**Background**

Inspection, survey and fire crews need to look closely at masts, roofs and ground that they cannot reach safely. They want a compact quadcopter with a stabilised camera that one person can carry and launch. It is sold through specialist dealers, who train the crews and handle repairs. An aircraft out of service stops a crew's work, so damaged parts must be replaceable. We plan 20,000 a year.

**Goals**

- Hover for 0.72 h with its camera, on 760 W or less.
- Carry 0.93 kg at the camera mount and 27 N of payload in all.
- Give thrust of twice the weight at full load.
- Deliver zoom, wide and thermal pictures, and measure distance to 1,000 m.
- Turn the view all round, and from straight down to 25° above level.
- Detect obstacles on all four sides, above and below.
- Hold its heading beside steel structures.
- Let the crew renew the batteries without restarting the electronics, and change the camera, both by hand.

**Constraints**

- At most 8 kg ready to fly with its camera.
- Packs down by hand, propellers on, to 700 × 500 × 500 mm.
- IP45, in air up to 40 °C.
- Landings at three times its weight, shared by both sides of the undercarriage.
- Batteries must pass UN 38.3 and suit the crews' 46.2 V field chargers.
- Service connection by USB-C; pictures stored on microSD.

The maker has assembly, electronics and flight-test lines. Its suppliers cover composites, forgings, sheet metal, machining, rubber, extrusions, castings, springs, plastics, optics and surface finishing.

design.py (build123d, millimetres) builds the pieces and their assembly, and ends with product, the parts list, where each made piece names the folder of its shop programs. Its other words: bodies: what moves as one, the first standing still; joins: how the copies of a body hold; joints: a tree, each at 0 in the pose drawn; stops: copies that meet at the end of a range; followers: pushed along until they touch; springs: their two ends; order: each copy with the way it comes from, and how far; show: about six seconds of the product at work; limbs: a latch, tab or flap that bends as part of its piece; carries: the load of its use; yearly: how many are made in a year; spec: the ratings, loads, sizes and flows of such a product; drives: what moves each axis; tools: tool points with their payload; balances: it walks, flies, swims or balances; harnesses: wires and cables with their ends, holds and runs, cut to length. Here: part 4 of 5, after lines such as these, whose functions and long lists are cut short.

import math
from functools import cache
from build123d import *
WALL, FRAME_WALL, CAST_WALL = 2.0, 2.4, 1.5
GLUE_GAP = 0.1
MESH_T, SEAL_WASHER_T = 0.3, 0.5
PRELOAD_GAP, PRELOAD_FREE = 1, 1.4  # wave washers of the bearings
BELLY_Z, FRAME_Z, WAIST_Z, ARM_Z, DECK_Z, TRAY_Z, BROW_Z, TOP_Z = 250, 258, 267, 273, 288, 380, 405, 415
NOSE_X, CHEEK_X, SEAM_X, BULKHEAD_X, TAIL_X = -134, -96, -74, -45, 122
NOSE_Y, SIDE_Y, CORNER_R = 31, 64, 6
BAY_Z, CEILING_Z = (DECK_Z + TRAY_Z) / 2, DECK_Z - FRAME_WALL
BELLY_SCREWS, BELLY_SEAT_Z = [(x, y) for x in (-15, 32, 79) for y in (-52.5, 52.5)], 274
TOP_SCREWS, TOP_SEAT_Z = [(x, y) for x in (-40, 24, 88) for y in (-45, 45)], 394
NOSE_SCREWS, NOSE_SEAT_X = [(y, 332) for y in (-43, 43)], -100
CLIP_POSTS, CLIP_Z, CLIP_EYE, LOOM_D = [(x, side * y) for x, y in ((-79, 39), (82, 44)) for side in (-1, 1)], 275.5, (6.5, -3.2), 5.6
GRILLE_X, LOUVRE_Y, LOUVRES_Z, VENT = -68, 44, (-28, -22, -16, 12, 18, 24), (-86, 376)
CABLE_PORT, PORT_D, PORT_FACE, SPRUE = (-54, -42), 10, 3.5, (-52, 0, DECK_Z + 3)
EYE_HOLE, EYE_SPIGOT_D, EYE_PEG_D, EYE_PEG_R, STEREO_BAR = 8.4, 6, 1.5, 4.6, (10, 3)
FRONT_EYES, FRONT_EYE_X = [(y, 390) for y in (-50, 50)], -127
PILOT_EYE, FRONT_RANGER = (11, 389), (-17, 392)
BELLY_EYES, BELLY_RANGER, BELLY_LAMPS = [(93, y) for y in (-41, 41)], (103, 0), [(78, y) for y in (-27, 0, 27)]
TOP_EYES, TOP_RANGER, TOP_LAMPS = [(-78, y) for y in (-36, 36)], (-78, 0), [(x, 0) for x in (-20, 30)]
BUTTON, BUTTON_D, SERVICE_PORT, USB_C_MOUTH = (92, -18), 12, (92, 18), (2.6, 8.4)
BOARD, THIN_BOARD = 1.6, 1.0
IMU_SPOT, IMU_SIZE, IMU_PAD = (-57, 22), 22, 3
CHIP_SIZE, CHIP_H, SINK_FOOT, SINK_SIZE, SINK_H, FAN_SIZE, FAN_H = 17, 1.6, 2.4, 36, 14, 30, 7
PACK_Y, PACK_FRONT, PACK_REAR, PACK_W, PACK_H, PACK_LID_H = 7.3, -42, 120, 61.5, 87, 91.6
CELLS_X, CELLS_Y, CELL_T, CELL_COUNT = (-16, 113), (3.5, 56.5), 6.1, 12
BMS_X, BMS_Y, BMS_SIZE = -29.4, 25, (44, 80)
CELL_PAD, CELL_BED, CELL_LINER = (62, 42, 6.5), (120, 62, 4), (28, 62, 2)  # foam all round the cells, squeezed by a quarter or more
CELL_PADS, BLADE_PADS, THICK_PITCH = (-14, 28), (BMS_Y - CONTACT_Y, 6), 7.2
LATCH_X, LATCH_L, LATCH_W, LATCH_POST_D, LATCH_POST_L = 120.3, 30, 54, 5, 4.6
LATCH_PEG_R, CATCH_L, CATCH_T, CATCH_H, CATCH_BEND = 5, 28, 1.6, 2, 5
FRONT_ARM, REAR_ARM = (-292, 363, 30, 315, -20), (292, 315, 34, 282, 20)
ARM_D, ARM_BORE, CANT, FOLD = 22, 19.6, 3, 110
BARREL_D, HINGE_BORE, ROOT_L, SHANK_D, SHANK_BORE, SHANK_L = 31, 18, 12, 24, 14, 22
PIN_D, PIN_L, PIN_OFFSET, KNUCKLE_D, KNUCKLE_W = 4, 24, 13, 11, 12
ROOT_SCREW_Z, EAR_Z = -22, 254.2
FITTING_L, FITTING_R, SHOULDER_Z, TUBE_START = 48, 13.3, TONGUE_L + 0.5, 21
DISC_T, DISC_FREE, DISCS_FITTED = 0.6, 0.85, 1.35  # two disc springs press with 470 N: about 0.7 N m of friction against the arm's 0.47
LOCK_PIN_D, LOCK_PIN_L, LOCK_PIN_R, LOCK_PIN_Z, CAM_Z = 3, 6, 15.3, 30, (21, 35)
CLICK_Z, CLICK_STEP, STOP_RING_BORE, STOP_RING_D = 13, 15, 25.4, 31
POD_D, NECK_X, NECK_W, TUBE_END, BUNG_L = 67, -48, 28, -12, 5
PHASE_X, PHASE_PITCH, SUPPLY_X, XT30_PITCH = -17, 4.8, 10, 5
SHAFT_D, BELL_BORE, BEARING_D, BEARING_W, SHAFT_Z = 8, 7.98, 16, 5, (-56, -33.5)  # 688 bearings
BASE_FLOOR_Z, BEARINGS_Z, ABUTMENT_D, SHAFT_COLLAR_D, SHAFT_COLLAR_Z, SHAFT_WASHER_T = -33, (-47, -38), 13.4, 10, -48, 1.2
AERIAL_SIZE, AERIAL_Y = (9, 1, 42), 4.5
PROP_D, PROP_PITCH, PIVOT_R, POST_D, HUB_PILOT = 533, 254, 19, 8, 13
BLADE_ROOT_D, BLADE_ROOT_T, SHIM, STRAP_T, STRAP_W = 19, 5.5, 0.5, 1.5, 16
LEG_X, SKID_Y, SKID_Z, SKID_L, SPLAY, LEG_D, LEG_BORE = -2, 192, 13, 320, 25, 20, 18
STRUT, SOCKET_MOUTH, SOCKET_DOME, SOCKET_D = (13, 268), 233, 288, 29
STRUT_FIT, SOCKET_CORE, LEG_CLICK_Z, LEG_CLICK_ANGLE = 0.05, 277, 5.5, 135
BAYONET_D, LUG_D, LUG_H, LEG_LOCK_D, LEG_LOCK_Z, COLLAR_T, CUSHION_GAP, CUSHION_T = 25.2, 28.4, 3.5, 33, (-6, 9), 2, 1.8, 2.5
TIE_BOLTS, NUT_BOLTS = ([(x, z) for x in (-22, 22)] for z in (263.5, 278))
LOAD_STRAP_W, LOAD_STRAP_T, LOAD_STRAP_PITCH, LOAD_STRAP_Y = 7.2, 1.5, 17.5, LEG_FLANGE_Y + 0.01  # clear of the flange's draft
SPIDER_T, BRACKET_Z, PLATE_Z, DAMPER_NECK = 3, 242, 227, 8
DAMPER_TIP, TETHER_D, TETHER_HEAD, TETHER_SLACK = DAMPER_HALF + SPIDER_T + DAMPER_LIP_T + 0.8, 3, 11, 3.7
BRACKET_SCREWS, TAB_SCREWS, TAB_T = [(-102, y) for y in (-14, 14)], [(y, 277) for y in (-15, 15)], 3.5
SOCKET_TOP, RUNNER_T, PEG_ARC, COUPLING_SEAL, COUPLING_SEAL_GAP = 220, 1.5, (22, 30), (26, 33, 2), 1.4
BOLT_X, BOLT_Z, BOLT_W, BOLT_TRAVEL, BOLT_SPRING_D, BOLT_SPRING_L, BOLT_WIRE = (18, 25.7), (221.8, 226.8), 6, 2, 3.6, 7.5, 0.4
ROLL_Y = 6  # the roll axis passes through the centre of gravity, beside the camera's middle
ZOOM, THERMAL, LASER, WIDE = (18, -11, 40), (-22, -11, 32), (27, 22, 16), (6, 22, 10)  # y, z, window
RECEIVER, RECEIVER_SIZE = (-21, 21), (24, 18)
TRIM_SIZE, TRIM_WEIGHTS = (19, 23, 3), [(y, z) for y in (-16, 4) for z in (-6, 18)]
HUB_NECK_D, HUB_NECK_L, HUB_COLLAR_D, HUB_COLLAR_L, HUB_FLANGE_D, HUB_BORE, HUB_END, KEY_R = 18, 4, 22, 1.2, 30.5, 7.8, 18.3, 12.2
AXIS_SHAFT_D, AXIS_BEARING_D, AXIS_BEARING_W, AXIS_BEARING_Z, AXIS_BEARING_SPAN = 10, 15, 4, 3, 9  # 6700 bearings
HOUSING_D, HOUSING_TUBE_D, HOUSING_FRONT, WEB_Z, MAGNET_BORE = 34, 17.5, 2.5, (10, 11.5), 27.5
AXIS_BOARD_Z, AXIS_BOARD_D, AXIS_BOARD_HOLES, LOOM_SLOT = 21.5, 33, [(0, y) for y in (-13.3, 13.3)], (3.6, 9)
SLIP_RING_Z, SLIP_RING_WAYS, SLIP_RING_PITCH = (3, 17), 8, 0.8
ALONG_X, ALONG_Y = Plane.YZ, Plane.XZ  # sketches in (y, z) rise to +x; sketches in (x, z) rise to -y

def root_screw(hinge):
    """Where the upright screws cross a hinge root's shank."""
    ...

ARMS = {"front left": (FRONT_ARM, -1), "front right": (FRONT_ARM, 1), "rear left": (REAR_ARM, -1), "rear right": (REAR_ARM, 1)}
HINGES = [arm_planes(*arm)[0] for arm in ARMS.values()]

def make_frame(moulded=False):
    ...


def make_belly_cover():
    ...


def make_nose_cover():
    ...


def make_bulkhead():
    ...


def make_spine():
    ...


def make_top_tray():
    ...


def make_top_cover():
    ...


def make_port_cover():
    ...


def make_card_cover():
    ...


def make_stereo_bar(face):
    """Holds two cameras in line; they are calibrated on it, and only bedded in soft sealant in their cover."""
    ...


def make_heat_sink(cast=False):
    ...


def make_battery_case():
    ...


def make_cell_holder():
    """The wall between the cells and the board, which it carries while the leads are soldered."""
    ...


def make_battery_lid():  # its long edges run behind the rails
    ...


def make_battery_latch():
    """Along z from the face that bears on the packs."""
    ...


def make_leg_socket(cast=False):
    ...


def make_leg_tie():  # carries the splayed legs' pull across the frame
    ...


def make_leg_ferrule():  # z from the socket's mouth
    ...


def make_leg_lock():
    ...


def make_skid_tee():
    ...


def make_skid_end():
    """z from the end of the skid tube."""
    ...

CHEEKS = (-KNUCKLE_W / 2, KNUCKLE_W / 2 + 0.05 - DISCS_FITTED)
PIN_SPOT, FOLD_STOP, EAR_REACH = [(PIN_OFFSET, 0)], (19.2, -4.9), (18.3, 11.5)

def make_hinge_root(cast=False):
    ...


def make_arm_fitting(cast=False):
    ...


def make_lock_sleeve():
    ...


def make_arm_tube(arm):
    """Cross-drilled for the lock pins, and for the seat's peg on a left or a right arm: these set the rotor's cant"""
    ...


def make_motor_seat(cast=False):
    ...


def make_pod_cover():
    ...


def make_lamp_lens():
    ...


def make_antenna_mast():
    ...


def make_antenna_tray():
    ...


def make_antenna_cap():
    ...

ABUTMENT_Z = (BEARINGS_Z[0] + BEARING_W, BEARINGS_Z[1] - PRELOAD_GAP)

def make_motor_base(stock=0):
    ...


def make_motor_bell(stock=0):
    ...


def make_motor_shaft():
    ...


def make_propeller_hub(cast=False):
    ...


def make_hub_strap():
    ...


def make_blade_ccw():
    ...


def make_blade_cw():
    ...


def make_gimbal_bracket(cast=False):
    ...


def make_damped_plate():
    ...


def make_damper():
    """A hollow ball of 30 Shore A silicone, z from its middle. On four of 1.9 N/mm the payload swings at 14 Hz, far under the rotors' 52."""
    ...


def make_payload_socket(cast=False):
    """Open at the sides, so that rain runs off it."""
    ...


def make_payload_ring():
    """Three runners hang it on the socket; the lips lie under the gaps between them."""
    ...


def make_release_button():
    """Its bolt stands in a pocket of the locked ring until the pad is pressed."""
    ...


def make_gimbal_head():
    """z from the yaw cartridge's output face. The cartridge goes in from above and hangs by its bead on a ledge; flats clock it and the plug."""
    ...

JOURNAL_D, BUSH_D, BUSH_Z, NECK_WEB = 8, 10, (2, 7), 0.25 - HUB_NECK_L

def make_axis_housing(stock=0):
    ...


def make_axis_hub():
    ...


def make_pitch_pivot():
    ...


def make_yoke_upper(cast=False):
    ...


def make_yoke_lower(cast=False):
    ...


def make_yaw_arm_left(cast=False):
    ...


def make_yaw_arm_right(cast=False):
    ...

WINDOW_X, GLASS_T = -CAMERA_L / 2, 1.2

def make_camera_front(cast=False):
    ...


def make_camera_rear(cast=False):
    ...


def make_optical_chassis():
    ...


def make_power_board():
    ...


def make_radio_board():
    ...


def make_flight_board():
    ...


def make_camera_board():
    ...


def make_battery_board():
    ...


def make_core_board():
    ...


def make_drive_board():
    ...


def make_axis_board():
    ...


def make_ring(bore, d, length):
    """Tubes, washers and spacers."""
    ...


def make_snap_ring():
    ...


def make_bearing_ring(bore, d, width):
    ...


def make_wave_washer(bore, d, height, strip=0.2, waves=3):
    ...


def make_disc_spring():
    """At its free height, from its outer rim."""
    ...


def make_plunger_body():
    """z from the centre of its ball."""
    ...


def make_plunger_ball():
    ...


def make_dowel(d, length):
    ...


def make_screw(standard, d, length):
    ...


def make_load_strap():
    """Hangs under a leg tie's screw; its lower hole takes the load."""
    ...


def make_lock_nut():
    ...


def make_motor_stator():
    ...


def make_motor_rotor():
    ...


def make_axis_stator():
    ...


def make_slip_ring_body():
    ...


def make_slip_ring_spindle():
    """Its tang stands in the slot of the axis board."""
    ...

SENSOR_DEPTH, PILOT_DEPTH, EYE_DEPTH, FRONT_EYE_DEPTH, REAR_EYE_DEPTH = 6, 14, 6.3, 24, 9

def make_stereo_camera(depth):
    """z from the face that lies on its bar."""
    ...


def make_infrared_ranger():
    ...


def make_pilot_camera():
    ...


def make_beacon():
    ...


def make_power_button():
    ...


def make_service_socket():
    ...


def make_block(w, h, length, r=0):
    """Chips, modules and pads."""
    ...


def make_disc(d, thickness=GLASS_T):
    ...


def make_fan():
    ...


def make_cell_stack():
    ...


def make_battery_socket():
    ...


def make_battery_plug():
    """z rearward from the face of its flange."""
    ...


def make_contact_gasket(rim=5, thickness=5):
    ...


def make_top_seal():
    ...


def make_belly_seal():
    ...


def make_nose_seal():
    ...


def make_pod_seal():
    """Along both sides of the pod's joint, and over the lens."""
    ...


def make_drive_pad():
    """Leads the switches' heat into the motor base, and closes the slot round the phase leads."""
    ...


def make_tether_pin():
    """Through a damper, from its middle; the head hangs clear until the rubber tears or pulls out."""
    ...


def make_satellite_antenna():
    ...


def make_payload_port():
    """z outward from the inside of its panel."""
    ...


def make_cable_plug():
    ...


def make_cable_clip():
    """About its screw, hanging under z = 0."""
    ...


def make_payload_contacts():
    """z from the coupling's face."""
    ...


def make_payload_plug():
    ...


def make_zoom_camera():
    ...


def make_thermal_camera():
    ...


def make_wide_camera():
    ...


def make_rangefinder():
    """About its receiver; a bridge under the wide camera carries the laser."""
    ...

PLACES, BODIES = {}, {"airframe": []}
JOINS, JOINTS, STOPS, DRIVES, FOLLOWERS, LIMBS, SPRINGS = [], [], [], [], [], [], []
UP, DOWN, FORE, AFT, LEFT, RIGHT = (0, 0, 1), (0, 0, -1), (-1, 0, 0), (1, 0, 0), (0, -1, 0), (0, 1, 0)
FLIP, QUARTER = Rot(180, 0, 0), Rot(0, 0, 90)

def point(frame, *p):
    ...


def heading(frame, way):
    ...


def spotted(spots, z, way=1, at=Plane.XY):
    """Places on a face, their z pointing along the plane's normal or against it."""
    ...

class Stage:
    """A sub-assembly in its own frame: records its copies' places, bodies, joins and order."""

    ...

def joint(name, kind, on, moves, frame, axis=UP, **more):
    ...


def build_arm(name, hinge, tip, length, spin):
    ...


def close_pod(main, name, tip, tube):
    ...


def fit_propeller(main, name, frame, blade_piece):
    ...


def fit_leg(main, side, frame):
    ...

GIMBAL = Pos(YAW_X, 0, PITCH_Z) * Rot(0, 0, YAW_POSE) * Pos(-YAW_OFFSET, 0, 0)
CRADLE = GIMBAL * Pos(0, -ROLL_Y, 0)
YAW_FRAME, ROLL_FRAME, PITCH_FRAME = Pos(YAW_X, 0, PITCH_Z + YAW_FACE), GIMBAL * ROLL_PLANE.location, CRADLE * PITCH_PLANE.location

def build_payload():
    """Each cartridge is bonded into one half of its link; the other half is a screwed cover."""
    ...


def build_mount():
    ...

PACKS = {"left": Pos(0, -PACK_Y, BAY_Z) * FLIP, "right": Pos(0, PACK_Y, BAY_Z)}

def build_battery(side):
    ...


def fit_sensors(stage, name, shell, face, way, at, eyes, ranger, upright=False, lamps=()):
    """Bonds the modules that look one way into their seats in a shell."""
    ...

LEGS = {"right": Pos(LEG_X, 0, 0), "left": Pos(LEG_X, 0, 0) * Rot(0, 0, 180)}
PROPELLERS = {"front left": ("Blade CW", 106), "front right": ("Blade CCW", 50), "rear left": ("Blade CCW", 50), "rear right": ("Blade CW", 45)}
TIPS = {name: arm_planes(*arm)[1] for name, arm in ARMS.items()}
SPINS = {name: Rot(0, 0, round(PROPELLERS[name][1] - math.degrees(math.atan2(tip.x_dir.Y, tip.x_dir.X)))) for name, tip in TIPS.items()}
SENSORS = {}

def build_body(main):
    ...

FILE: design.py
def close_body(main):
    main.frame = Location()
    nose, top, belly = Stage("nose"), Stage("top"), Stage("belly")
    shell, inside = nose.put("Nose cover"), NOSE_X + 0.4 + WALL
    nose.put("Pilot camera", spotted([PILOT_EYE], inside, -1, ALONG_X), AFT, glue=shell)
    fit_sensors(nose, "front", shell, inside, -1, ALONG_X, (FRONT_EYES, FRONT_EYE_X + WALL), FRONT_RANGER, True)
    for way in (-1, 1):
        nose.put("Vent mesh", spotted([VENT], way * (SIDE_Y - WALL - 0.5), -way, ALONG_Y)[0] * Rot(0, 1.2, 0), (0, way, 0), 10, glue=shell)
    nose.put("Nose seal", way=AFT, travel=70, glue=shell)
    main.take(nose, FORE, 70)
    main.sealed_screws("Tapping screw 2.9x9.5", NOSE_SCREWS, NOSE_SEAT_X - WALL, -1, ALONG_X)
    shell, inside = top.put("Top cover"), TOP_Z - WALL
    fit_sensors(top, "top", shell, inside, 1, Plane.XY, (TOP_EYES, inside), TOP_RANGER, True, TOP_LAMPS)
    SENSORS["top"] += [top.put(piece, Pos(*spot, inside), DOWN, glue=shell) for piece, spot in (("Power button", BUTTON), ("Service socket", SERVICE_PORT))]
    top.cover("Port cover", Pos(*SERVICE_PORT, TOP_Z), shell)
    top.put("Top seal", way=DOWN, glue=shell)
    main.take(top, UP)
    main.sealed_screws("Tapping screw 2.9x9.5", TOP_SCREWS, TOP_SEAT_Z + WALL)
    ties = [(LEG_X + x, z) for x, z in TIE_BOLTS]
    main.put("Leg tie", spotted(ties, 0, at=ALONG_Y), DOWN)
    for way in (-1, 1):
        main.screws("Load strap", [(x, z - LOAD_STRAP_PITCH / 2) for x, z in ties], way * LOAD_STRAP_Y, way, ALONG_Y)
        main.screws("Button screw M3x12", ties, way * (LOAD_STRAP_Y + LOAD_STRAP_T), way, ALONG_Y)
    shell, inside = belly.put("Belly cover"), BELLY_Z + WALL
    belly.put("Grille mesh", Pos(GRILLE_X, 0, inside), UP, glue=shell)
    belly.put("Belly seal", way=UP, glue=shell)
    fit_sensors(belly, "belly", shell, inside, -1, Plane.XY, (BELLY_EYES, inside), BELLY_RANGER, True, BELLY_LAMPS)
    port = Pos(*CABLE_PORT, inside) * FLIP
    belly.put("Payload port", port, UP, glue=shell)
    main.take(belly, DOWN, 30)
    main.sealed_screws("Tapping screw 2.9x9.5", BELLY_SCREWS, BELLY_SEAT_Z - WALL, -1)
    main.screws("Washer M3", map(root_screw, HINGES), EAR_Z, -1)
    main.screws("Button screw M3x12", map(root_screw, HINGES), EAR_Z - 0.5, -1)
    main.screws("Sealing washer", BRACKET_SCREWS, BELLY_Z, -1)
    main.take(build_mount(), DOWN)
    main.screws("Tapping screw 2.9x19", BRACKET_SCREWS, BRACKET_Z, -1)
    main.screws("Tapping screw 2.9x9.5", TAB_SCREWS, NOSE_X - TAB_T - 0.05, -1, ALONG_X)
    main.put("Cable plug", port, DOWN, 15)


def build_aircraft():
    main = Stage("aircraft")
    build_body(main)
    for k, (name, hinge) in enumerate(zip(ARMS, HINGES), 1):
        arm, fitting, tube = build_arm(name, hinge.location, TIPS[name].location, ARMS[name][0][3], SPINS[name])
        main.frame = hinge.location
        main.take(arm, UP, 30)
        for way in (-1, 1):
            main.put("Hinge spring", spotted(PIN_SPOT, CHEEKS[1] + DISCS_FITTED / 2, way, ALONG_Y), AFT, 15)
        main.put("Hinge pin", ALONG_Y.location * Pos(PIN_OFFSET, 0, -PIN_L / 2), LEFT, press=f"Hinge root-{k}")
        STOPS.extend({"joint": f"{name} fold", "at": angle, "between": [fitting, f"Hinge root-{k}"]} for angle in (0, FOLD))
        main.put("Root bung", Pos(0, 0, -ROOT_L - SHANK_L), DOWN, 12, press=f"Hinge root-{k}")
        main.frame, post = Location(), CLIP_POSTS[k - 1]
        main.put("Cable clip", Pos(*post, CLIP_Z) * Rot(0, 0, 180 * (post[1] > 0)), DOWN)
        main.screws("Tapping screw 2.2x6.5", [post], CLIP_Z - 1.6, -1)
        close_pod(main, name, TIPS[name].location, tube)
    close_body(main)
    for side, frame in LEGS.items():
        fit_leg(main, side, frame)
    main.frame = Location()
    main.take(build_payload(), DOWN, 30)
    for name, (piece, _) in PROPELLERS.items():
        fit_propeller(main, name, TIPS[name].location * SPINS[name], piece)
    main.frame = Location()
    for side in PACKS:
        main.take(build_battery(side), AFT, 170)
    main.frame = ALONG_X.location * Pos(0, BAY_Z, LATCH_X)
    latch = main.put("Battery latch", way=UP, body="latch")
    main.put("Latch spring", Pos(0, 0, LATCH_POST_L - 0.8), UP)
    main.put("Latch washer", Pos(0, 0, LATCH_POST_L), UP)
    main.put("Tapping screw 2.2x9.5", Pos(0, 0, LATCH_POST_L + 0.8), UP)
    top = BAY_Z - PACK_Y
    LIMBS.append({"name": "latch catch", "of": "Spine-1", "box": [[LATCH_X - CATCH_T - 0.5, -PACK_Y, top - CATCH_L], [LATCH_X + CATCH_H + 0.5, PACK_Y, top + 0.5]],
                  "at": [LATCH_X - CATCH_T / 2, 0, top - CATCH_L], "axis": list(LEFT), "range": [0, CATCH_BEND]})
    joint("battery latch", "hinge", "airframe", "latch", main.frame, range=[0, 90], after={"latch catch": CATCH_BEND}, holds_by=["Spine-1", latch])
    return main.steps


ORDER = build_aircraft()


# ---------------------------------------------------------------- Sockets of the boards

def pair(name):
    return [f"{name}_P", f"{name}_N"]


def usb(name):
    return ["+5V", "GND", *pair(name.upper().replace(" ", "_"))]


def i2c(name):
    return ["+5V", "GND", f"{name.upper()}_SCL", f"{name.upper()}_SDA"]


CAN, PAYLOAD_CAN, PHASES, I2C = ["CANH", "CANL"], ["PAYLOAD_CANH", "PAYLOAD_CANL"], ["U", "V", "W"], ["+5V", "GND", "SCL", "SDA"]
SPI = ["+5V", "GND", "SCK", "MISO", "MOSI", "SELECT_1", "SELECT_2"]
BUS = ["+12V", "GND", *CAN]
RADIO_BUS = BUS + pair("LINK")
# The payload's supply and its return each take two ways, one at either end of the row.
GIMBAL_BUS, PAYLOAD_BUS = ([plus, "GND", *can, *pair("VIDEO"), "GND", plus] for plus, can in (("+12V", CAN), ("+12V_PAYLOAD", PAYLOAD_CAN)))
SUPPLY_WAYS = (1, 2), (8, 7)
CORE_BUS, FLIGHT_BUS = ["+12V", "GND", *RADIO_BUS, *PAYLOAD_CAN, *pair("VIDEO"), "BUTTON"], [*BUS, *pair("SIDES"), *pair("ROOF"), *pair("SERVICE"), "BUTTON"]
PACK_BUS = [*CAN, "BUTTON"]
TAPS = [f"CELL{k}" for k in range(1, CELL_COUNT)] + ["NTC"]
SIDES = {"left": -1, "right": 1}

# family, nets from pin 1, place on the board, turn
# Its eight ways tell the payload's plug from the radio's, and the button's is of another series than the lamps'.
SOCKETS = {
    "Power board": {
        **{f"{side} pack": ("XT60", ["GND", "VBAT"], (-22, -10 * way), 90) for side, way in SIDES.items()},
        **{f"{side} pack data": ("GH", PACK_BUS, (-4, -19 * way), 0) for side, way in SIDES.items()},
        **{name: ("XT30", ["GND", "VBAT"], (math.copysign(28, arm[0]), -28 * way), -math.copysign(90, arm[0])) for name, (arm, way) in ARMS.items()},
        **{f"{name} data": ("GH", CAN, (math.copysign(20, arm[0]), -28 * way), 90) for name, (arm, way) in ARMS.items()},
        "core": ("GH", CORE_BUS, (0, -30), 0), "payload": ("GH", PAYLOAD_BUS, (0, 30), 0), "radio": ("GH", RADIO_BUS, (32, 0), 90)},
    "Radio board": {
        "power": ("GH", RADIO_BUS, (-27, 0), 90),
        **{f"{name} link": ("U.FL", [f"ANT{k}", "GND"], (-20 if arm[0] < 0 else -14, -21.5 * way), -90 * way) for k, (name, (arm, way)) in enumerate(ARMS.items(), 1)},
        **{f"rear {side} satellite": ("U.FL", [f"GNSS_{side.upper()}", "GND"], (-8, -21.5 * way), -90 * way) for side, way in SIDES.items()},
        **{f"belly eye {k}": ("SH", usb(f"belly eye {k}"), (28, y), 90) for k, y in ((1, 11), (2, -11))}, "belly ranger": ("SH", I2C, (28, 0), 90),
        **{f"belly lamp {k}": ("SH", ["+5V", "LAMPS"], (21, y), 90) for k, y in ((1, 18), (2, 11), (3, -18))}},
    "Core board": {
        "power": ("GH side", CORE_BUS, (0, -35), 0), "flight": ("GH side", FLIGHT_BUS, (0, 35), 180),
        **{f"front eye {k}": ("SH", usb(f"front eye {k}"), (x, 14), 90) for k, x in ((1, 28), (2, -28))},
        "front ranger": ("SH", I2C, (17, 27), 0), "pilot": ("SH", usb("pilot"), (-17, 27), 0), "fan": ("SH", ["+5V", "FAN"], (28, -12), 90)},
    "Flight board": {
        "core": ("GH side", FLIGHT_BUS, (-54, -3), -90), "inertial": ("SH", SPI, (-31, 20), 0),
        **{f"{side} eye {k}": ("SH", usb(f"{side} eye {k}"), (x, 20 * way), 0) for side, way in SIDES.items() for k, x in ((1, -42), (2, 18))},
        **{f"{side} ranger": ("SH", i2c(side), (-20, 20 * way), 0) for side, way in SIDES.items()},
        **{f"{face} eye {k}": ("SH", usb(f"{face} eye {k}"), (x, y * way), 0) for face, x, y in (("rear", 42, 20), ("top", -30, 10)) for k, way in ((1, -1), (2, 1))},
        "rear ranger": ("SH", i2c("rear"), (53, 0), 90), "top ranger": ("SH", i2c("top"), (-30, 0), 0),
        **{f"top lamp {k}": ("SH", ["+5V", "LAMPS"], (x, -20), 0) for k, x in ((1, -8), (2, 30))},
        "button": ("GH", ["BUTTON", "+12V"], (42, -9), 0), "service": ("SH", ["VBUS", "GND", *pair("SERVICE")], (42, 9), 0)},
    "Battery board": {
        "cells": ("thick pads", ["PACK", "GND"], CELL_PADS, 0), "low taps": ("fine pads", TAPS[:6], (-18, 6), -90), "high taps": ("fine pads", TAPS[6:], (-18, -18), -90)},
    "Drive board": {
        "supply": ("XT30 upright", ["GND", "VBAT"], (SUPPLY_X, 0), 90), "motor": ("pads", PHASES, (PHASE_X, 0), 90),
        "data": ("SH", CAN, (18, -5), 90), "lamp": ("SH", ["+12V", "RED", "GREEN"], (18, 4), 90)},
    "Axis board": {"in": ("SH side", GIMBAL_BUS, (8.5, 0), 90), "out": ("SH back", GIMBAL_BUS, (11.5, 0), -90)},
    "Camera board": {
        "gimbal": ("SH", GIMBAL_BUS, (-29, -10), 90),
        **{name: ("SH", usb(name), spot, 0) for name, spot in (("zoom", (16, -21)), ("thermal", (-14, -21)), ("wide", (26, 21)), ("laser", (-9, 21)))}},
}


# ---------------------------------------------------------------- Harnesses

LENGTHS = {  # free lengths of the runs; both sides share theirs
    "front arm": [52, 352, 27, 70, 42, 48, 97, 85, 85], "rear arm": [42, 319, 33, 75, 42, 48, 76, 47, 103, 35], "front lamp": [37], "rear lamp": [37],
    "cells": [14], "low taps": [15], "high taps": [15], "pack": [75], "pack data": [145], "radio link": [33], "core link": [125], "flight link": [60],
    "eye 1": [70], "eye 2": [50], "ranger": [45], "rear eye": [60], "rear ranger": [45], "top eye": [100], "top ranger": [95], "top lamp": [72],
    "front eye": [92], "front ranger": [92], "pilot camera": [85], "belly eye": [60], "belly ranger": [47], "belly lamp": [56],
    "fan": [30], "inertial module": [45], "power button": [66], "service socket": [66], "payload port": [95], "payload cable": [125], "gimbal head": [24], "slip ring": [4],
    "yaw loom": [150], "roll loom": [152], "pitch loom": [88], "zoom lead": [78], "thermal lead": [78], "wide lead": [75], "laser lead": [80]}
HARNESSES = []
SUPPLIES, RETURNS = ("VBAT", "PACK", "+12V", "+5V", "VBUS"), ("GND", "LAMPS", "FAN")
COLOURS = ["yellow", "blue", "green", "white", "orange", "violet"]
FINE, LIGHT, HEAVY, THICK = "AWG30", "AWG28", "AWG18", "AWG14"


def reference(board, key):
    return f"J{list(SOCKETS[board]).index(key) + 1}"


def place_of(copy):
    piece, number = copy.rsplit("-", 1)
    return PLACES[piece][int(number) - 1]


def socket(copy, key, **more):
    return {"board": copy, "ref": reference(copy.rsplit("-", 1)[0], key), "keyed": "label on the lead and the board", **more}


def nets_of(end):
    return list(SOCKETS[end["board"].rsplit("-", 1)[0]].values())[int(end["ref"][1:]) - 1][1]


def pigtail(copy, at, out, by="lead", row=None, **more):
    """Where wires leave a bought unit, in its own coordinates."""
    frame = place_of(copy)
    return {"on": copy, "by": by, "at": point(frame, *at), "out": heading(frame, out), **({"row": heading(frame, row)} if row else {}), **more}


def wires(a, b, nets, size, amps):
    def colour(k, net):
        return "red" if net.startswith(SUPPLIES) else "black" if net in RETURNS else COLOURS[k % len(COLOURS)]
    return [[net, f"{a}.{k}", f"{b}.{k}", f"{size} {colour(k, net)} silicone", amps if net.startswith(SUPPLIES) or net in RETURNS else 0.02] for k, net in enumerate(nets, 1) if net]


def harness(name, after, ends, runs, **more):
    """Each run is (from, points on the way, to, cover)."""
    kind = " ".join(word for word in name.split() if word not in SIDES)
    lengths = LENGTHS.get(kind) or LENGTHS[kind.rstrip(" 123")]
    runs = [{"via": [a, length, *way, b], **({"cover": cover} if cover else {})} for (a, way, b, cover), length in zip(runs, lengths)]
    HARNESSES.append({"name": name.capitalize(), "after": after, "ends": ends, "runs": runs, **more})


def lead(name, after, near, far, way=(), size=FINE, amps=0.1, cover="twisted"):
    """Wires from a board's socket to one other end, pin for pin."""
    harness(name, after, {"a": near, "b": far}, [("a", way, "b", cover)], wires=wires("a", "b", nets_of(near), size, amps))


def wire_arm(k, name):
    (arm, side), tip, hinge = ARMS[name], TIPS[name].location, HINGES[k - 1].location
    drive, front = f"Drive board-{k}", arm[0] < 0
    lead(f"{name} lamp", f"@{name} lamp", socket(drive, "lamp"), pigtail(f"Status lamp-{k}", (0, 4, 0), DOWN), amps=0.02)
    width, _, height = AERIAL_SIZE
    aerials = {"link": pigtail(f"Link antenna-{k}", *(((0, 0, 0), DOWN) if front else ((-width / 2, 0, height / 3), FORE)), "solder")}
    if not front:
        aerials["satellite"] = pigtail(f"Satellite antenna-{k - 2}", (0, -2, 0), DOWN, "solder")
    ends = {"power": socket("Power board-1", name, fitted_in_place=True), "data": socket("Power board-1", f"{name} data"), "supply": socket(drive, "supply"), "control": socket(drive, "data")}
    holds = {"clip": {"by": f"Cable clip-{k}", "at": point(place_of(f"Cable clip-{k}"), 0, *CLIP_EYE), "along": list(AFT)},
             "root": {"by": f"Root bung-{k}", "at": point(hinge, 0, 0, BUNG_L / 2 - ROOT_L - SHANK_L), "along": heading(hinge, UP)},
             "pod": {"by": f"Tube bung-{k}", "at": point(tip, TUBE_END - BUNG_L / 2, 0, 0), "along": heading(tip, AFT)}}
    runs = [("clip", [], "root", "braid"), ("root", [point(hinge, 0, 0, z) for z in (0, FITTING_L)], "pod", "braid"),
            ("power", [], "clip", None), ("data", [], "clip", "twisted"), ("pod", [], "supply", None), ("pod", [], "control", "twisted")]
    for aerial, end in aerials.items():
        ends |= {aerial: end, f"{aerial}_plug": socket("Radio board-1", f"{name} {aerial}", exit=list(FORE))}
        runs += [("pod", [], aerial, None), (f"{aerial}_plug", [], "tape" if front else "clip", None)]
    if front:
        holds["tape"] = {"by": "tape", "on": "Frame-1", "at": [0, 45 * side, CEILING_Z - 0.7], "along": list(AFT)}
        runs.append(("tape", [], "clip", None))
    harness(f"{name} arm", f"Hinge pin-{k}", ends, runs, holds=holds,
            wires=wires("power", "supply", ["GND", "VBAT"], HEAVY, 8) + wires("data", "control", CAN, FINE, 0),
            cables=[{"kind": "coax", "d": 1.13, "from": f"{aerial}_plug", "to": aerial} for aerial in aerials])


def wire_battery(k, side):
    board, cells, plug = f"Battery board-{k}", f"Cell stack-{k}", f"Battery plug-{k}"
    for key, size, amps, pitch, row in (("cells", THICK, 15, THICK_PITCH, LEFT), ("low taps", LIGHT, 0, 3.6, DOWN), ("high taps", LIGHT, 0, 3.6, DOWN)):
        x, z = SOCKETS["Battery board"][key][2]
        lead(f"{side} {key}", f"@{side} battery board", socket(board, key, out=list(AFT)), pigtail(cells, (CELLS_X[0], BMS_Y - x, z), FORE, row=row, pitch=pitch), size=size, amps=amps, cover=None)
    for key, size, amps, z, cover in (("pack", THICK, 15, -7, None), ("pack data", LIGHT, 0, 8, "twisted")):
        lead(f"{side} {key}", "Power board-1", socket("Power board-1", f"{side} {key}"), pigtail(plug, (0, z, -WALL), DOWN, "solder", AFT, pitch=4.5 if amps else 2.5),
             [[-68 - z / 3, (16 + z / 2) * SIDES[side], DECK_Z]], size, amps, cover)


def wire_sensors(face, board, after):
    """Two eyes, the ranger, then the lamps of one face."""
    lamps = [copy for copy in SENSORS[face] if copy.startswith("Beacon")]
    keys = ["eye 1", "eye 2", "ranger", *(f"lamp {k + 1}" for k in range(len(lamps)))]
    for key, copy in zip(keys, SENSORS[face]):
        lead(f"{face} {key}", after, socket(board, f"{face} {key}"), pigtail(copy, (0, 0, -STEREO_BAR[1] if "eye" in key else -SENSOR_DEPTH), DOWN),
             cover="sleeve" if key == "ranger" else "twisted")


def wire_body():
    power, radio, core, flight = (f"{name} board-1" for name in ("Power", "Radio", "Core", "Flight"))
    for face, board in (("left", flight), ("right", flight), ("rear", flight), ("top", flight), ("front", core), ("belly", radio)):
        wire_sensors(face, board, flight)
    lead("pilot camera", flight, socket(core, "pilot"), pigtail("Pilot camera-1", (0, 0, -PILOT_DEPTH), DOWN))
    lead("fan", "Fan-1", socket(core, "fan"), pigtail("Fan-1", (FAN_SIZE / 2, 4, FAN_H / 2), AFT), amps=0.12)
    lead("inertial module", flight, socket(flight, "inertial"), pigtail("Inertial module-1", (IMU_SIZE / 2, 8, 10), AFT))
    lead("power button", flight, socket(flight, "button"), pigtail("Power button-1", (0, 0, -SENSOR_DEPTH), DOWN), amps=0.02)
    lead("service socket", flight, socket(flight, "service"), pigtail("Service socket-1", (0, 0, -SENSOR_DEPTH), DOWN))
    lead("radio link", radio, socket(power, "radio"), socket(radio, "power"), size=LIGHT, amps=0.5)
    lead("core link", "@core", socket(power, "core"), socket(core, "power"), [[-24, 20, 257], [-70, 0, 260]], LIGHT, 0.8)
    lead("flight link", flight, socket(core, "flight"), socket(flight, "core"), [[-70, 0, 394]], LIGHT, 0.5)


def wire_gimbal():
    pitch, roll, yaw = (f"Axis board-{k}" for k in (1, 2, 3))
    lead("payload port", "Flight board-1", socket("Power board-1", "payload"), pigtail("Payload port-1", (0, 0, -SENSOR_DEPTH), DOWN), size=LIGHT, amps=0.8)
    harness("payload cable", "Cable plug-1", {"a": pigtail("Cable plug-1", (0, 0, 19), UP, "mould"), "b": pigtail("Payload contacts-1", (0, 0, 6), (1, -0.3, 1), "mould")},
            [("a", [[-70, -22, 222], [-100, -14, 236]], "b", None)], cables=[{"kind": "screened 8-core payload cable", "d": 3.4, "from": "a", "to": "b", "amps": 0.8}])
    lead("gimbal head", "Payload plug-1", socket(yaw, "in", after=yaw), pigtail("Payload plug-1", (8, 0, -2), (1, 0, -0.3)), [point(YAW_FRAME, 18.3, 0, 23)], amps=0.8, cover=None)
    lead("slip ring", yaw, socket(yaw, "out"), pigtail("Slip ring spindle-1", ((LOOM_SLOT[0] - GLUE_GAP) / 2, 0, AXIS_BOARD_Z + THIN_BOARD + 1.5), AFT, row=RIGHT, pitch=SLIP_RING_PITCH), amps=0.7, cover=None)
    way = [point(GIMBAL, *p) for p in ((16, 0, 85), (26, 0, 80), (45, 0, 84), (73, 0, 81), (104, 0, 47), (105, 0, 26))]
    # Each loom is threaded through its hub with bare crimps, which are then pushed into their housing.
    lead("yaw loom", "@coupling", socket(roll, "in", fitted_in_place=True), pigtail("Slip ring body-1", (0, 0, SLIP_RING_Z[0]), DOWN), way[::-1], amps=0.7)
    for name, board, frame, far, way in (
            ("roll loom", roll, ROLL_FRAME, socket(pitch, "in", after="@roll cartridge"), [(83, ROLL_Y, 0), (76, 16, 0), (80, 27, 0), (78, 37, 0), (61, 60, 0), (26, 62, 0)]),
            ("pitch loom", pitch, PITCH_FRAME, socket("Camera board-1", "gimbal", after="Camera board-1"), [(0, 40, 0), (10, 35, 7), (30, 34, 4)])):
        lead(name, board, socket(board, "out", fitted_in_place=True), far, [point(frame, 0, 0, HUB_END), *(point(CRADLE, *p) for p in way)], amps=0.7)
    for key, module in (("zoom", "Zoom camera-1"), ("thermal", "Thermal camera-1"), ("wide", "Wide camera-1"), ("laser", "Rangefinder-1")):
        lead(f"{key} lead", "Camera board-1", socket("Camera board-1", key), pigtail(module, (0, 0, 0), DOWN), amps=0.5)


for number, arm_name in enumerate(ARMS, 1):
    wire_arm(number, arm_name)
for number, pack_name in enumerate(PACKS, 1):
    wire_battery(number, pack_name)
wire_body()
wire_gimbal()

if __name__ == "__main__":
    assembly = Compound(children=[
        *[place * make_frame() for place in PLACES["Frame"]],  # Frame
        *[place * make_belly_cover() for place in PLACES["Belly cover"]],  # Belly cover
        *[place * make_nose_cover() for place in PLACES["Nose cover"]],  # Nose cover
        *[place * make_bulkhead() for place in PLACES["Bulkhead"]],  # Bulkhead
        *[place * make_spine() for place in PLACES["Spine"]],  # Spine
        *[place * make_top_tray() for place in PLACES["Top tray"]],  # Top tray
        *[place * make_top_cover() for place in PLACES["Top cover"]],  # Top cover
        *[place * make_port_cover() for place in PLACES["Port cover"]],  # Port cover
        *[place * make_card_cover() for place in PLACES["Card cover"]],  # Card cover
        *[place * make_heat_sink() for place in PLACES["Heat sink"]],  # Heat sink
        *[place * make_stereo_bar("front") for place in PLACES["Front stereo bar"]],  # Front stereo bar
        *[place * make_stereo_bar("side") for place in PLACES["Side stereo bar"]],  # Side stereo bar
        *[place * make_stereo_bar("rear") for place in PLACES["Rear stereo bar"]],  # Rear stereo bar
        *[place * make_stereo_bar("top") for place in PLACES["Top stereo bar"]],  # Top stereo bar
        *[place * make_stereo_bar("belly") for place in PLACES["Belly stereo bar"]],  # Belly stereo bar
        *[place * make_battery_case() for place in PLACES["Battery case"]],  # Battery case
        *[place * make_battery_lid() for place in PLACES["Battery lid"]],  # Battery lid
        *[place * make_cell_holder() for place in PLACES["Cell holder"]],  # Cell holder
        *[place * make_battery_latch() for place in PLACES["Battery latch"]],  # Battery latch
        *[place * make_leg_socket() for place in PLACES["Leg socket"]],  # Leg socket
        *[place * make_leg_tie() for place in PLACES["Leg tie"]],  # Leg tie
        *[place * make_leg_ferrule() for place in PLACES["Leg ferrule"]],  # Leg ferrule
        *[place * make_leg_lock() for place in PLACES["Leg lock"]],  # Leg lock
        *[place * make_skid_tee() for place in PLACES["Skid tee"]],  # Skid tee
        *[place * make_skid_end() for place in PLACES["Skid end"]],  # Skid end
        *[place * make_hinge_root() for place in PLACES["Hinge root"]],  # Hinge root
        *[place * make_arm_fitting() for place in PLACES["Arm fitting"]],  # Arm fitting
        *[place * make_lock_sleeve() for place in PLACES["Lock sleeve"]],  # Lock sleeve
        *[place * make_motor_seat() for place in PLACES["Motor seat"]],  # Motor seat
        *[place * make_pod_cover() for place in PLACES["Pod cover"]],  # Pod cover
        *[place * make_lamp_lens() for place in PLACES["Lamp lens"]],  # Lamp lens
        *[place * make_antenna_mast() for place in PLACES["Antenna mast"]],  # Antenna mast
        *[place * make_antenna_tray() for place in PLACES["Antenna tray"]],  # Antenna tray
        *[place * make_antenna_cap() for place in PLACES["Antenna cap"]],  # Antenna cap
        *[place * make_motor_base() for place in PLACES["Motor base"]],  # Motor base
        *[place * make_motor_bell() for place in PLACES["Motor bell"]],  # Motor bell
        *[place * make_motor_shaft() for place in PLACES["Motor shaft"]],  # Motor shaft
        *[place * make_propeller_hub() for place in PLACES["Propeller hub"]],  # Propeller hub
        *[place * make_hub_strap() for place in PLACES["Hub strap"]],  # Hub strap
        *[place * make_blade_ccw() for place in PLACES["Blade CCW"]],  # Blade CCW
        *[place * make_blade_cw() for place in PLACES["Blade CW"]],  # Blade CW
        *[place * make_gimbal_bracket() for place in PLACES["Gimbal bracket"]],  # Gimbal bracket
        *[place * make_damped_plate() for place in PLACES["Damped plate"]],  # Damped plate
        *[place * make_damper() for place in PLACES["Damper"]],  # Damper
        *[place * make_payload_socket() for place in PLACES["Payload socket"]],  # Payload socket
        *[place * make_payload_ring() for place in PLACES["Payload ring"]],  # Payload ring
        *[place * make_release_button() for place in PLACES["Release button"]],  # Release button
        *[place * make_ring(BOLT_SPRING_D - 2 * BOLT_WIRE, BOLT_SPRING_D, BOLT_SPRING_L) for place in PLACES["Release spring"]],  # Release spring
        *[place * make_gimbal_head() for place in PLACES["Gimbal head"]],  # Gimbal head
        *[place * make_axis_housing() for place in PLACES["Axis housing"]],  # Axis housing
        *[place * make_axis_hub() for place in PLACES["Axis hub"]],  # Axis hub
        *[place * make_pitch_pivot() for place in PLACES["Pitch pivot"]],  # Pitch pivot
        *[place * make_yoke_upper() for place in PLACES["Yoke upper"]],  # Yoke upper
        *[place * make_yoke_lower() for place in PLACES["Yoke lower"]],  # Yoke lower
        *[place * make_yaw_arm_left() for place in PLACES["Yaw arm left"]],  # Yaw arm left
        *[place * make_yaw_arm_right() for place in PLACES["Yaw arm right"]],  # Yaw arm right
        *[place * make_camera_front() for place in PLACES["Camera front"]],  # Camera front
        *[place * make_camera_rear() for place in PLACES["Camera rear"]],  # Camera rear
        *[place * make_optical_chassis() for place in PLACES["Optical chassis"]],  # Optical chassis
        *[place * make_power_board() for place in PLACES["Power board"]],  # Power board
        *[place * make_radio_board() for place in PLACES["Radio board"]],  # Radio board
        *[place * make_core_board() for place in PLACES["Core board"]],  # Core board
        *[place * make_flight_board() for place in PLACES["Flight board"]],  # Flight board
        *[place * make_battery_board() for place in PLACES["Battery board"]],  # Battery board
        *[place * make_drive_board() for place in PLACES["Drive board"]],  # Drive board
        *[place * make_axis_board() for place in PLACES["Axis board"]],  # Axis board
        *[place * make_camera_board() for place in PLACES["Camera board"]],  # Camera board
        *[place * make_arm_tube(FRONT_ARM) for place in PLACES["Front arm tube"]],  # Front arm tube
        *[place * make_arm_tube(REAR_ARM) for place in PLACES["Rear arm tube"]],  # Rear arm tube
        *[place * make_ring(LEG_BORE, LEG_D - STRUT_FIT, STRUT[1] - STRUT[0]) for place in PLACES["Strut tube"]],  # Strut tube
        *[place * make_ring(LEG_BORE, LEG_D, SKID_L - 8) for place in PLACES["Skid tube"]],  # Skid tube
        *[place * make_motor_stator() for place in PLACES["Motor stator"]],  # Motor stator
        *[place * make_motor_rotor() for place in PLACES["Motor rotor"]],  # Motor rotor
        *[place * make_bearing_ring(11, BEARING_D, BEARING_W) for place in PLACES["Rotor bearing outer ring"]],  # Rotor bearing outer ring
        *[place * make_bearing_ring(SHAFT_D, 10.6, BEARING_W) for place in PLACES["Rotor bearing inner ring"]],  # Rotor bearing inner ring
        *[place * make_ring(SHAFT_D + 0.1, 10, BEARINGS_Z[1] - ABUTMENT_Z[0]) for place in PLACES["Bearing spacer"]],  # Bearing spacer

        *[place * make_wave_washer(13, BEARING_D - 0.2, PRELOAD_FREE) for place in PLACES["Rotor bearing spring"]],  # Rotor bearing spring
        *[place * make_ring(POST_D + 0.2, 16, SHIM) for place in PLACES["Blade washer"]],  # Blade washer
        *[place * make_wave_washer(8.4, 14, SHIM + 0.25) for place in PLACES["Blade spring"]],  # Blade spring
        *[place * make_wave_washer(5.3, 10, 0.8, 0.15) for place in PLACES["Latch spring"]],  # Latch spring
        *[place * make_ring(2.4, 10, 0.8) for place in PLACES["Latch washer"]],  # Latch washer
        *[place * make_ring(2.4, 8, 0.8) for place in PLACES["Plug washer"]],  # Plug washer
        *[place * make_ring(22.9, BAYONET_D, CUSHION_T) for place in PLACES["Leg cushion"]],  # Leg cushion
        *[place * make_ring(4.3, 10, SHAFT_WASHER_T) for place in PLACES["Shaft washer"]],  # Shaft washer
        *[place * make_ring(3.2, 7, 0.5) for place in PLACES["Washer M3"]],  # Washer M3
        *[place * make_lock_nut() for place in PLACES["Lock nut M3"]],  # Lock nut M3
        *[place * make_load_strap() for place in PLACES["Load strap"]],  # Load strap
        *[place * make_ring(*COUPLING_SEAL) for place in PLACES["Coupling seal"]],  # Coupling seal
        *[place * make_dowel(PIN_D, PIN_L) for place in PLACES["Hinge pin"]],  # Hinge pin
        *[place * make_disc_spring() for place in PLACES["Hinge spring"]],  # Hinge spring
        *[place * make_dowel(LOCK_PIN_D, LOCK_PIN_L) for place in PLACES["Lock pin"]],  # Lock pin
        *[place * make_plunger_body() for place in PLACES["Plunger body"]],  # Plunger body
        *[place * make_plunger_ball() for place in PLACES["Plunger ball"]],  # Plunger ball
        *[place * make_dowel(2, 5) for place in PLACES["Key pin"]],  # Key pin
        *[place * make_axis_stator() for place in PLACES["Axis stator"]],  # Axis stator
        *[place * make_ring(MAGNET_BORE, HUB_FLANGE_D, 7.4) for place in PLACES["Axis rotor"]],  # Axis rotor
        *[place * make_bearing_ring(12.2, AXIS_BEARING_D, AXIS_BEARING_W) for place in PLACES["Axis bearing outer ring"]],  # Axis bearing outer ring
        *[place * make_bearing_ring(AXIS_SHAFT_D, 11.9, AXIS_BEARING_W) for place in PLACES["Axis bearing inner ring"]],  # Axis bearing inner ring
        *[place * make_wave_washer(12.4, AXIS_BEARING_D - 0.2, PRELOAD_FREE) for place in PLACES["Axis bearing spring"]],  # Axis bearing spring
        *[place * make_snap_ring() for place in PLACES["Snap ring"]],  # Snap ring
        *[place * make_ring(AXIS_SHAFT_D + 0.04, 13, 1.5) for place in PLACES["Encoder magnet"]],  # Encoder magnet
        *[place * make_slip_ring_body() for place in PLACES["Slip ring body"]],  # Slip ring body
        *[place * make_slip_ring_spindle() for place in PLACES["Slip ring spindle"]],  # Slip ring spindle
        *[place * make_ring(JOURNAL_D, BUSH_D, BUSH_Z[1] - BUSH_Z[0]) for place in PLACES["Pitch bush"]],  # Pitch bush
        *[place * make_zoom_camera() for place in PLACES["Zoom camera"]],  # Zoom camera
        *[place * make_thermal_camera() for place in PLACES["Thermal camera"]],  # Thermal camera
        *[place * make_wide_camera() for place in PLACES["Wide camera"]],  # Wide camera
        *[place * make_rangefinder() for place in PLACES["Rangefinder"]],  # Rangefinder
        *[place * make_disc(ZOOM[2]) for place in PLACES["Zoom window"]],  # Zoom window
        *[place * make_disc(THERMAL[2]) for place in PLACES["Thermal window"]],  # Thermal window
        *[place * make_disc(LASER[2]) for place in PLACES["Laser window"]],  # Laser window
        *[place * make_disc(WIDE[2]) for place in PLACES["Wide window"]],  # Wide window
        *[place * make_block(*RECEIVER_SIZE, GLASS_T, 1.5) for place in PLACES["Receiver window"]],  # Receiver window
        *[place * make_payload_plug() for place in PLACES["Payload plug"]],  # Payload plug
        *[place * make_payload_contacts() for place in PLACES["Payload contacts"]],  # Payload contacts
        *[place * make_stereo_camera(EYE_DEPTH) for place in PLACES["Stereo camera"]],  # Stereo camera
        *[place * make_stereo_camera(FRONT_EYE_DEPTH) for place in PLACES["Front stereo camera"]],  # Front stereo camera
        *[place * make_stereo_camera(REAR_EYE_DEPTH) for place in PLACES["Rear stereo camera"]],  # Rear stereo camera
        *[place * make_infrared_ranger() for place in PLACES["Infrared ranger"]],  # Infrared ranger
        *[place * make_pilot_camera() for place in PLACES["Pilot camera"]],  # Pilot camera
        *[place * make_beacon() for place in PLACES["Beacon"]],  # Beacon
        *[place * make_block(8, 20, 2) for place in PLACES["Status lamp"]],  # Status lamp
        *[place * make_power_button() for place in PLACES["Power button"]],  # Power button
        *[place * make_service_socket() for place in PLACES["Service socket"]],  # Service socket
        *[place * make_block(*AERIAL_SIZE) for place in PLACES["Link antenna"]],  # Link antenna
        *[place * make_satellite_antenna() for place in PLACES["Satellite antenna"]],  # Satellite antenna
        *[place * make_block(IMU_SIZE, IMU_SIZE, 13, 2) for place in PLACES["Inertial module"]],  # Inertial module
        *[place * make_block(IMU_SIZE, IMU_SIZE, IMU_PAD, 2) for place in PLACES["Inertial pad"]],  # Inertial pad
        *[place * make_block(CHIP_SIZE, CHIP_SIZE, CHIP_H) for place in PLACES["Vision processor"]],  # Vision processor
        *[place * make_fan() for place in PLACES["Fan"]],  # Fan
        *[place * make_payload_port() for place in PLACES["Payload port"]],  # Payload port
        *[place * make_cable_plug() for place in PLACES["Cable plug"]],  # Cable plug
        *[place * make_cell_stack() for place in PLACES["Cell stack"]],  # Cell stack
        *[place * make_block(*CELL_PAD) for place in PLACES["Cell pad"]],  # Cell pad
        *[place * make_block(*CELL_BED) for place in PLACES["Cell bed"]],  # Cell bed
        *[place * make_block(*CELL_LINER) for place in PLACES["Cell liner"]],  # Cell liner
        *[place * make_battery_socket() for place in PLACES["Battery socket"]],  # Battery socket
        *[place * make_battery_plug() for place in PLACES["Battery plug"]],  # Battery plug
        *[place * make_screw("ISO4762", 2, 5) for place in PLACES["Cap screw M2x5"]],  # Cap screw M2x5
        *[place * make_screw("ISO4762", 2, 6) for place in PLACES["Cap screw M2x6"]],  # Cap screw M2x6
        *[place * make_screw("ISO4762", 2, 8) for place in PLACES["Cap screw M2x8"]],  # Cap screw M2x8
        *[place * make_screw("ISO4762", 2, 10) for place in PLACES["Cap screw M2x10"]],  # Cap screw M2x10
        *[place * make_screw("ISO4762", 2, 12) for place in PLACES["Cap screw M2x12"]],  # Cap screw M2x12
        *[place * make_screw("ISO4762", 3, 12) for place in PLACES["Cap screw M3x12"]],  # Cap screw M3x12
        *[place * make_screw("ISO4762", 3, 16) for place in PLACES["Cap screw M3x16"]],  # Cap screw M3x16
        *[place * make_screw("ISO7380", 3, 8) for place in PLACES["Button screw M3x8"]],  # Button screw M3x8
        *[place * make_screw("ISO7380", 3, 12) for place in PLACES["Button screw M3x12"]],  # Button screw M3x12
        *[place * make_screw("ISO7380", 4, 8) for place in PLACES["Button screw M4x8"]],  # Button screw M4x8
        *[place * make_screw("ISO7380", 4, 10) for place in PLACES["Button screw M4x10"]],  # Button screw M4x10
        *[place * make_screw("TAPPING", 2.2, 6.5) for place in PLACES["Tapping screw 2.2x6.5"]],  # Tapping screw 2.2x6.5
        *[place * make_screw("TAPPING", 2.2, 9.5) for place in PLACES["Tapping screw 2.2x9.5"]],  # Tapping screw 2.2x9.5
        *[place * make_screw("TAPPING", 2.9, 9.5) for place in PLACES["Tapping screw 2.9x9.5"]],  # Tapping screw 2.9x9.5
        *[place * make_screw("TAPPING", 2.9, 19) for place in PLACES["Tapping screw 2.9x19"]],  # Tapping screw 2.9x19
        *[place * make_cable_clip() for place in PLACES["Cable clip"]],  # Cable clip
        *[place * make_ring(LOOM_D, ARM_BORE + 0.4, BUNG_L) for place in PLACES["Tube bung"]],  # Tube bung
        *[place * make_ring(LOOM_D, SHANK_BORE + 0.5, BUNG_L) for place in PLACES["Root bung"]],  # Root bung
        *[place * make_ring(2.9, 5.8, SEAL_WASHER_T) for place in PLACES["Sealing washer"]],  # Sealing washer
        *[place * make_ring(STOP_RING_BORE, STOP_RING_D, 2) for place in PLACES["Stop ring"]],  # Stop ring
        *[place * make_tether_pin() for place in PLACES["Tether pin"]],  # Tether pin
        *[place * make_ring(TETHER_D, TETHER_HEAD, 0.8) for place in PLACES["Tether clip"]],  # Tether clip
        *[place * make_block(*TRIM_SIZE, 1) for place in PLACES["Trim weight"]],  # Trim weight
        *[place * make_contact_gasket() for place in PLACES["Contact gasket"]],  # Contact gasket
        *[place * make_top_seal() for place in PLACES["Top seal"]],  # Top seal
        *[place * make_belly_seal() for place in PLACES["Belly seal"]],  # Belly seal
        *[place * make_nose_seal() for place in PLACES["Nose seal"]],  # Nose seal
        *[place * make_pod_seal() for place in PLACES["Pod seal"]],  # Pod seal
        *[place * make_disc(30, MESH_T) for place in PLACES["Grille mesh"]],  # Grille mesh
        *[place * make_block(15, 60, MESH_T, 1) for place in PLACES["Louvre mesh"]],  # Louvre mesh
        *[place * make_block(16, 7, MESH_T, 1) for place in PLACES["Vent mesh"]],  # Vent mesh
        *[place * make_block(CHIP_SIZE, CHIP_SIZE, 1) for place in PLACES["Processor pad"]],  # Processor pad
        *[place * make_drive_pad() for place in PLACES["Drive pad"]],  # Drive pad
    ])

NYLON = "PA6-GF30"
CAST = "aluminium A380"
BLEND = "PC-ABS"
GREY, BLACK, CARBON, PAINT, GIMBAL_PAINT, SCREW = "#5f605b plastic", "#2e2f31 plastic", "#202123 plastic", "#2e2f31 paint", "#454642 paint", "blackened steel"


def made(folder, material, finish, **more):
    return {"folder": folder, "material": material, "finish": finish, **more}


def bought(name, finish, grams, **more):
    return {"bought": name, "finish": finish, "grams": grams, **more}


def thread(male, d, pitch, z0, z1, frame=Location()):
    return {"male": male, "d": d, "pitch": pitch, "from": point(frame, 0, 0, z0), "to": point(frame, 0, 0, z1)}


def rotors(turns):
    """Diagonal rotors turn the same way."""
    return {f"{name} rotor": 360 * turns * (1 if piece == "Blade CCW" else -1) for name, (piece, _) in PROPELLERS.items()}


product = {
    "name": "Enterprise quadcopter with gimbal camera",
    "yearly": 20000,
    "pieces": {
        "Frame": made("frame", NYLON, GREY),
        "Belly cover": made("belly_cover", BLEND, GREY),
        "Nose cover": made("nose_cover", BLEND, GREY),
        "Bulkhead": made("bulkhead", NYLON, GREY),
        "Spine": made("spine", NYLON, GREY),
        "Top tray": made("top_tray", BLEND, GREY),
        "Top cover": made("top_cover", BLEND, GREY),
        "Port cover": made("port_cover", "rubber EPDM", "black rubber"),
        "Card cover": made("card_cover", "rubber EPDM", "black rubber"),
        "Heat sink": made("heat_sink", CAST, "aluminium"),
        "Front stereo bar": made("front_stereo_bar", "aluminium 6061-T6", "aluminium"),
        "Side stereo bar": made("side_stereo_bar", "aluminium 6061-T6", "aluminium"),
        "Rear stereo bar": made("rear_stereo_bar", "aluminium 6061-T6", "aluminium"),
        "Top stereo bar": made("top_stereo_bar", "aluminium 6061-T6", "aluminium"),
        "Belly stereo bar": made("belly_stereo_bar", "aluminium 6061-T6", "aluminium"),
        "Battery case": made("battery_case", "PC-ABS V0", GREY),
        "Battery lid": made("battery_lid", "PC-ABS V0", GREY),
        "Cell holder": made("cell_holder", "PC-ABS V0", BLACK),
        "Battery latch": made("battery_latch", NYLON, BLACK),
        "Leg socket": made("leg_socket", CAST, PAINT),
        "Leg tie": made("leg_tie", "aluminium 6061-T6", "aluminium"),
        "Leg ferrule": made("leg_ferrule", NYLON, BLACK),
        "Leg lock": made("leg_lock", NYLON, BLACK),
        "Skid tee": made("skid_tee", NYLON, BLACK),
        "Skid end": made("skid_end", "rubber EPDM", "black rubber"),
        "Hinge root": made("hinge_root", CAST, PAINT),
        "Arm fitting": made("arm_fitting", CAST, PAINT),
        "Lock sleeve": made("lock_sleeve", NYLON, BLACK),
        "Motor seat": made("motor_seat", CAST, PAINT),
        "Pod cover": made("pod_cover", NYLON, BLACK),
        "Lamp lens": made("lamp_lens", "PC", "clear"),
        "Antenna mast": made("antenna_mast", BLEND, BLACK),
        "Antenna tray": made("antenna_tray", BLEND, BLACK),
        "Antenna cap": made("antenna_cap", BLEND, BLACK),
        "Motor base": made("motor_base", CAST, PAINT),
        "Motor bell": made("motor_bell", CAST, PAINT),
        "Motor shaft": made("motor_shaft", "stainless steel 303", "stainless steel"),
        "Propeller hub": made("propeller_hub", CAST, PAINT),
        "Hub strap": made("hub_strap", "aluminium 5052-H32", PAINT),
        "Blade CCW": made("blade_ccw", NYLON, BLACK),
        "Blade CW": made("blade_cw", NYLON, BLACK),
        "Gimbal bracket": made("gimbal_bracket", CAST, PAINT),
        "Damped plate": made("damped_plate", CAST, PAINT),
        "Damper": made("damper", "silicone", "dark grey rubber"),
        "Payload socket": made("payload_socket", CAST, PAINT),
        "Payload ring": made("payload_ring", CAST, PAINT),
        "Release button": made("release_button", NYLON, BLACK),
        "Release spring": made("release_spring", "stainless steel 304", "stainless steel"),
        "Gimbal head": made("gimbal_head", NYLON, BLACK),
        "Axis housing": made("axis_housing", CAST, "aluminium"),
        "Axis hub": made("axis_hub", "aluminium 6061-T6", "aluminium"),
        "Pitch pivot": made("pitch_pivot", "aluminium 6061-T6", "aluminium"),
        "Yoke upper": made("yoke_upper", CAST, GIMBAL_PAINT),
        "Yoke lower": made("yoke_lower", CAST, GIMBAL_PAINT),
        "Yaw arm left": made("yaw_arm_left", CAST, GIMBAL_PAINT),
        "Yaw arm right": made("yaw_arm_right", CAST, GIMBAL_PAINT),
        "Camera front": made("camera_front", CAST, GIMBAL_PAINT),
        "Camera rear": made("camera_rear", CAST, GIMBAL_PAINT),
        "Optical chassis": made("optical_chassis", "aluminium 5052-H32", "aluminium"),
        "Power board": made("power_board", "FR4", "green plastic"),
        "Radio board": made("radio_board", "FR4", "green plastic"),
        "Core board": made("core_board", "FR4", "green plastic"),
        "Flight board": made("flight_board", "FR4", "green plastic"),
        "Battery board": made("battery_board", "FR4", "green plastic"),
        "Drive board": made("drive_board", "FR4", "green plastic"),
        "Axis board": made("axis_board", "FR4", "green plastic"),
        "Camera board": made("camera_board", "FR4", "green plastic"),
        "Front arm tube": bought("carbon fibre tube 22 x 1.2, 282 long, cross-drilled", CARBON, 34, material="carbon fibre"),
        "Rear arm tube": bought("carbon fibre tube 22 x 1.2, 249 long, cross-drilled", CARBON, 30, material="carbon fibre"),
        "Strut tube": bought("carbon fibre tube 20 x 1, 255 long, centreless ground", CARBON, 23, material="carbon fibre"),
        "Skid tube": bought("carbon fibre tube 20 x 1, 312 long", CARBON, 29, material="carbon fibre"),
        "Motor stator": bought("frameless outrunner motor 6009, 24N28P, 130 rpm/V, 52 V 800 W, 25 A peak", "copper", 125),
        "Motor rotor": bought("frameless outrunner motor 6009, 24N28P, 130 rpm/V, 52 V 800 W, 25 A peak", "blackened steel", 50),
        "Rotor bearing outer ring": {"bought": "BEARING 688"},
        "Rotor bearing inner ring": {"bought": "BEARING 688"},
        "Bearing spacer": bought("spacer ring 8.1 x 10 x 4", "stainless steel", 0.8),
        "Rotor bearing spring": bought("wave spring washer 13 x 15.8 x 0.2, 1.4 high", "stainless steel", 0.1, material="stainless spring steel 301", flexible=True),
        "Blade washer": bought("PTFE washer 8.2 x 16 x 0.5", "white plastic", 0.2, material="PTFE"),
        "Blade spring": bought("wave spring washer 8.4 x 14 x 0.2, 0.75 high", "stainless steel", 0.15, material="stainless spring steel 301", flexible=True),
        "Latch spring": bought("wave spring washer 5.3 x 10 x 0.15, 0.8 high", "stainless steel", 0.07, material="stainless spring steel 301", flexible=True),
        "Latch washer": bought("wide washer 2.4 x 10 x 0.8", "stainless steel", 0.45),
        "Plug washer": bought("wide washer 2.4 x 8 x 0.8", "stainless steel", 0.3),
        "Leg cushion": bought("microcellular urethane foam washer 23 x 25.2 x 2.5", "black rubber", 0.1, material="foam"),
        "Shaft washer": bought("hardened washer 4.3 x 10 x 1.2", "steel", 0.6, material="steel"),
        "Washer M3": {"bought": "ISO7089 M3", "finish": SCREW},
        "Lock nut M3": {"bought": "ISO10511 M3"},
        "Load strap": bought("two-hole strap 24.7 x 7.2 x 1.5", "stainless steel", 1.8, material="stainless steel 304"),
        "Coupling seal": bought("self-adhesive closed-cell foam washer 26 x 33 x 2", "black rubber", 0.1, material="foam"),
        "Hinge pin": {"bought": "ISO2338 4x24"},
        "Hinge spring": bought("disc spring 10 x 4.2 x 0.6, 0.85 high", "stainless steel", 0.3, material="stainless spring steel 301", flexible=True),
        "Lock pin": {"bought": "ISO2338 3x6"},
        "Plunger body": bought("press-fit spring ball plunger 4 x 5, 3 to 6 N", "stainless steel", 0.25),
        "Plunger ball": bought("press-fit spring ball plunger 4 x 5, 3 to 6 N", "stainless steel", 0.1),
        "Key pin": {"bought": "ISO2338 2x5"},
        "Axis stator": bought("frameless gimbal motor 2705 with solder pins, 12 V 3 W", "copper", 13),
        "Axis rotor": bought("frameless gimbal motor 2705 with solder pins, 12 V 3 W", "steel", 8),
        "Axis bearing outer ring": bought("ball bearing 6700 10 x 15 x 4", "steel", 1.2),
        "Axis bearing inner ring": bought("ball bearing 6700 10 x 15 x 4", "steel", 0.8),
        "Axis bearing spring": bought("wave spring washer 12.4 x 14.8 x 0.2, 1.4 high", "stainless steel", 0.1, material="stainless spring steel 301", flexible=True),
        "Snap ring": bought("circlip, plain snap ring SW10 for a 10 mm shaft", "steel", 0.2, material="spring steel", flexible=True),
        "Encoder magnet": bought("diametral encoder ring magnet 10 x 13 x 1.5", "steel", 0.6),
        "Slip ring body": bought("capsule slip ring 7.7 x 14 with leads, 8 ways of 1 A, one pair for USB 2.0", "stainless steel", 2),
        "Slip ring spindle": bought("capsule slip ring 7.7 x 14 with leads, 8 ways of 1 A, one pair for USB 2.0", "black plastic", 0.5),
        "Pitch bush": bought("sintered bronze bush 8 x 10 x 5", "bronze", 1, material="sintered bronze"),
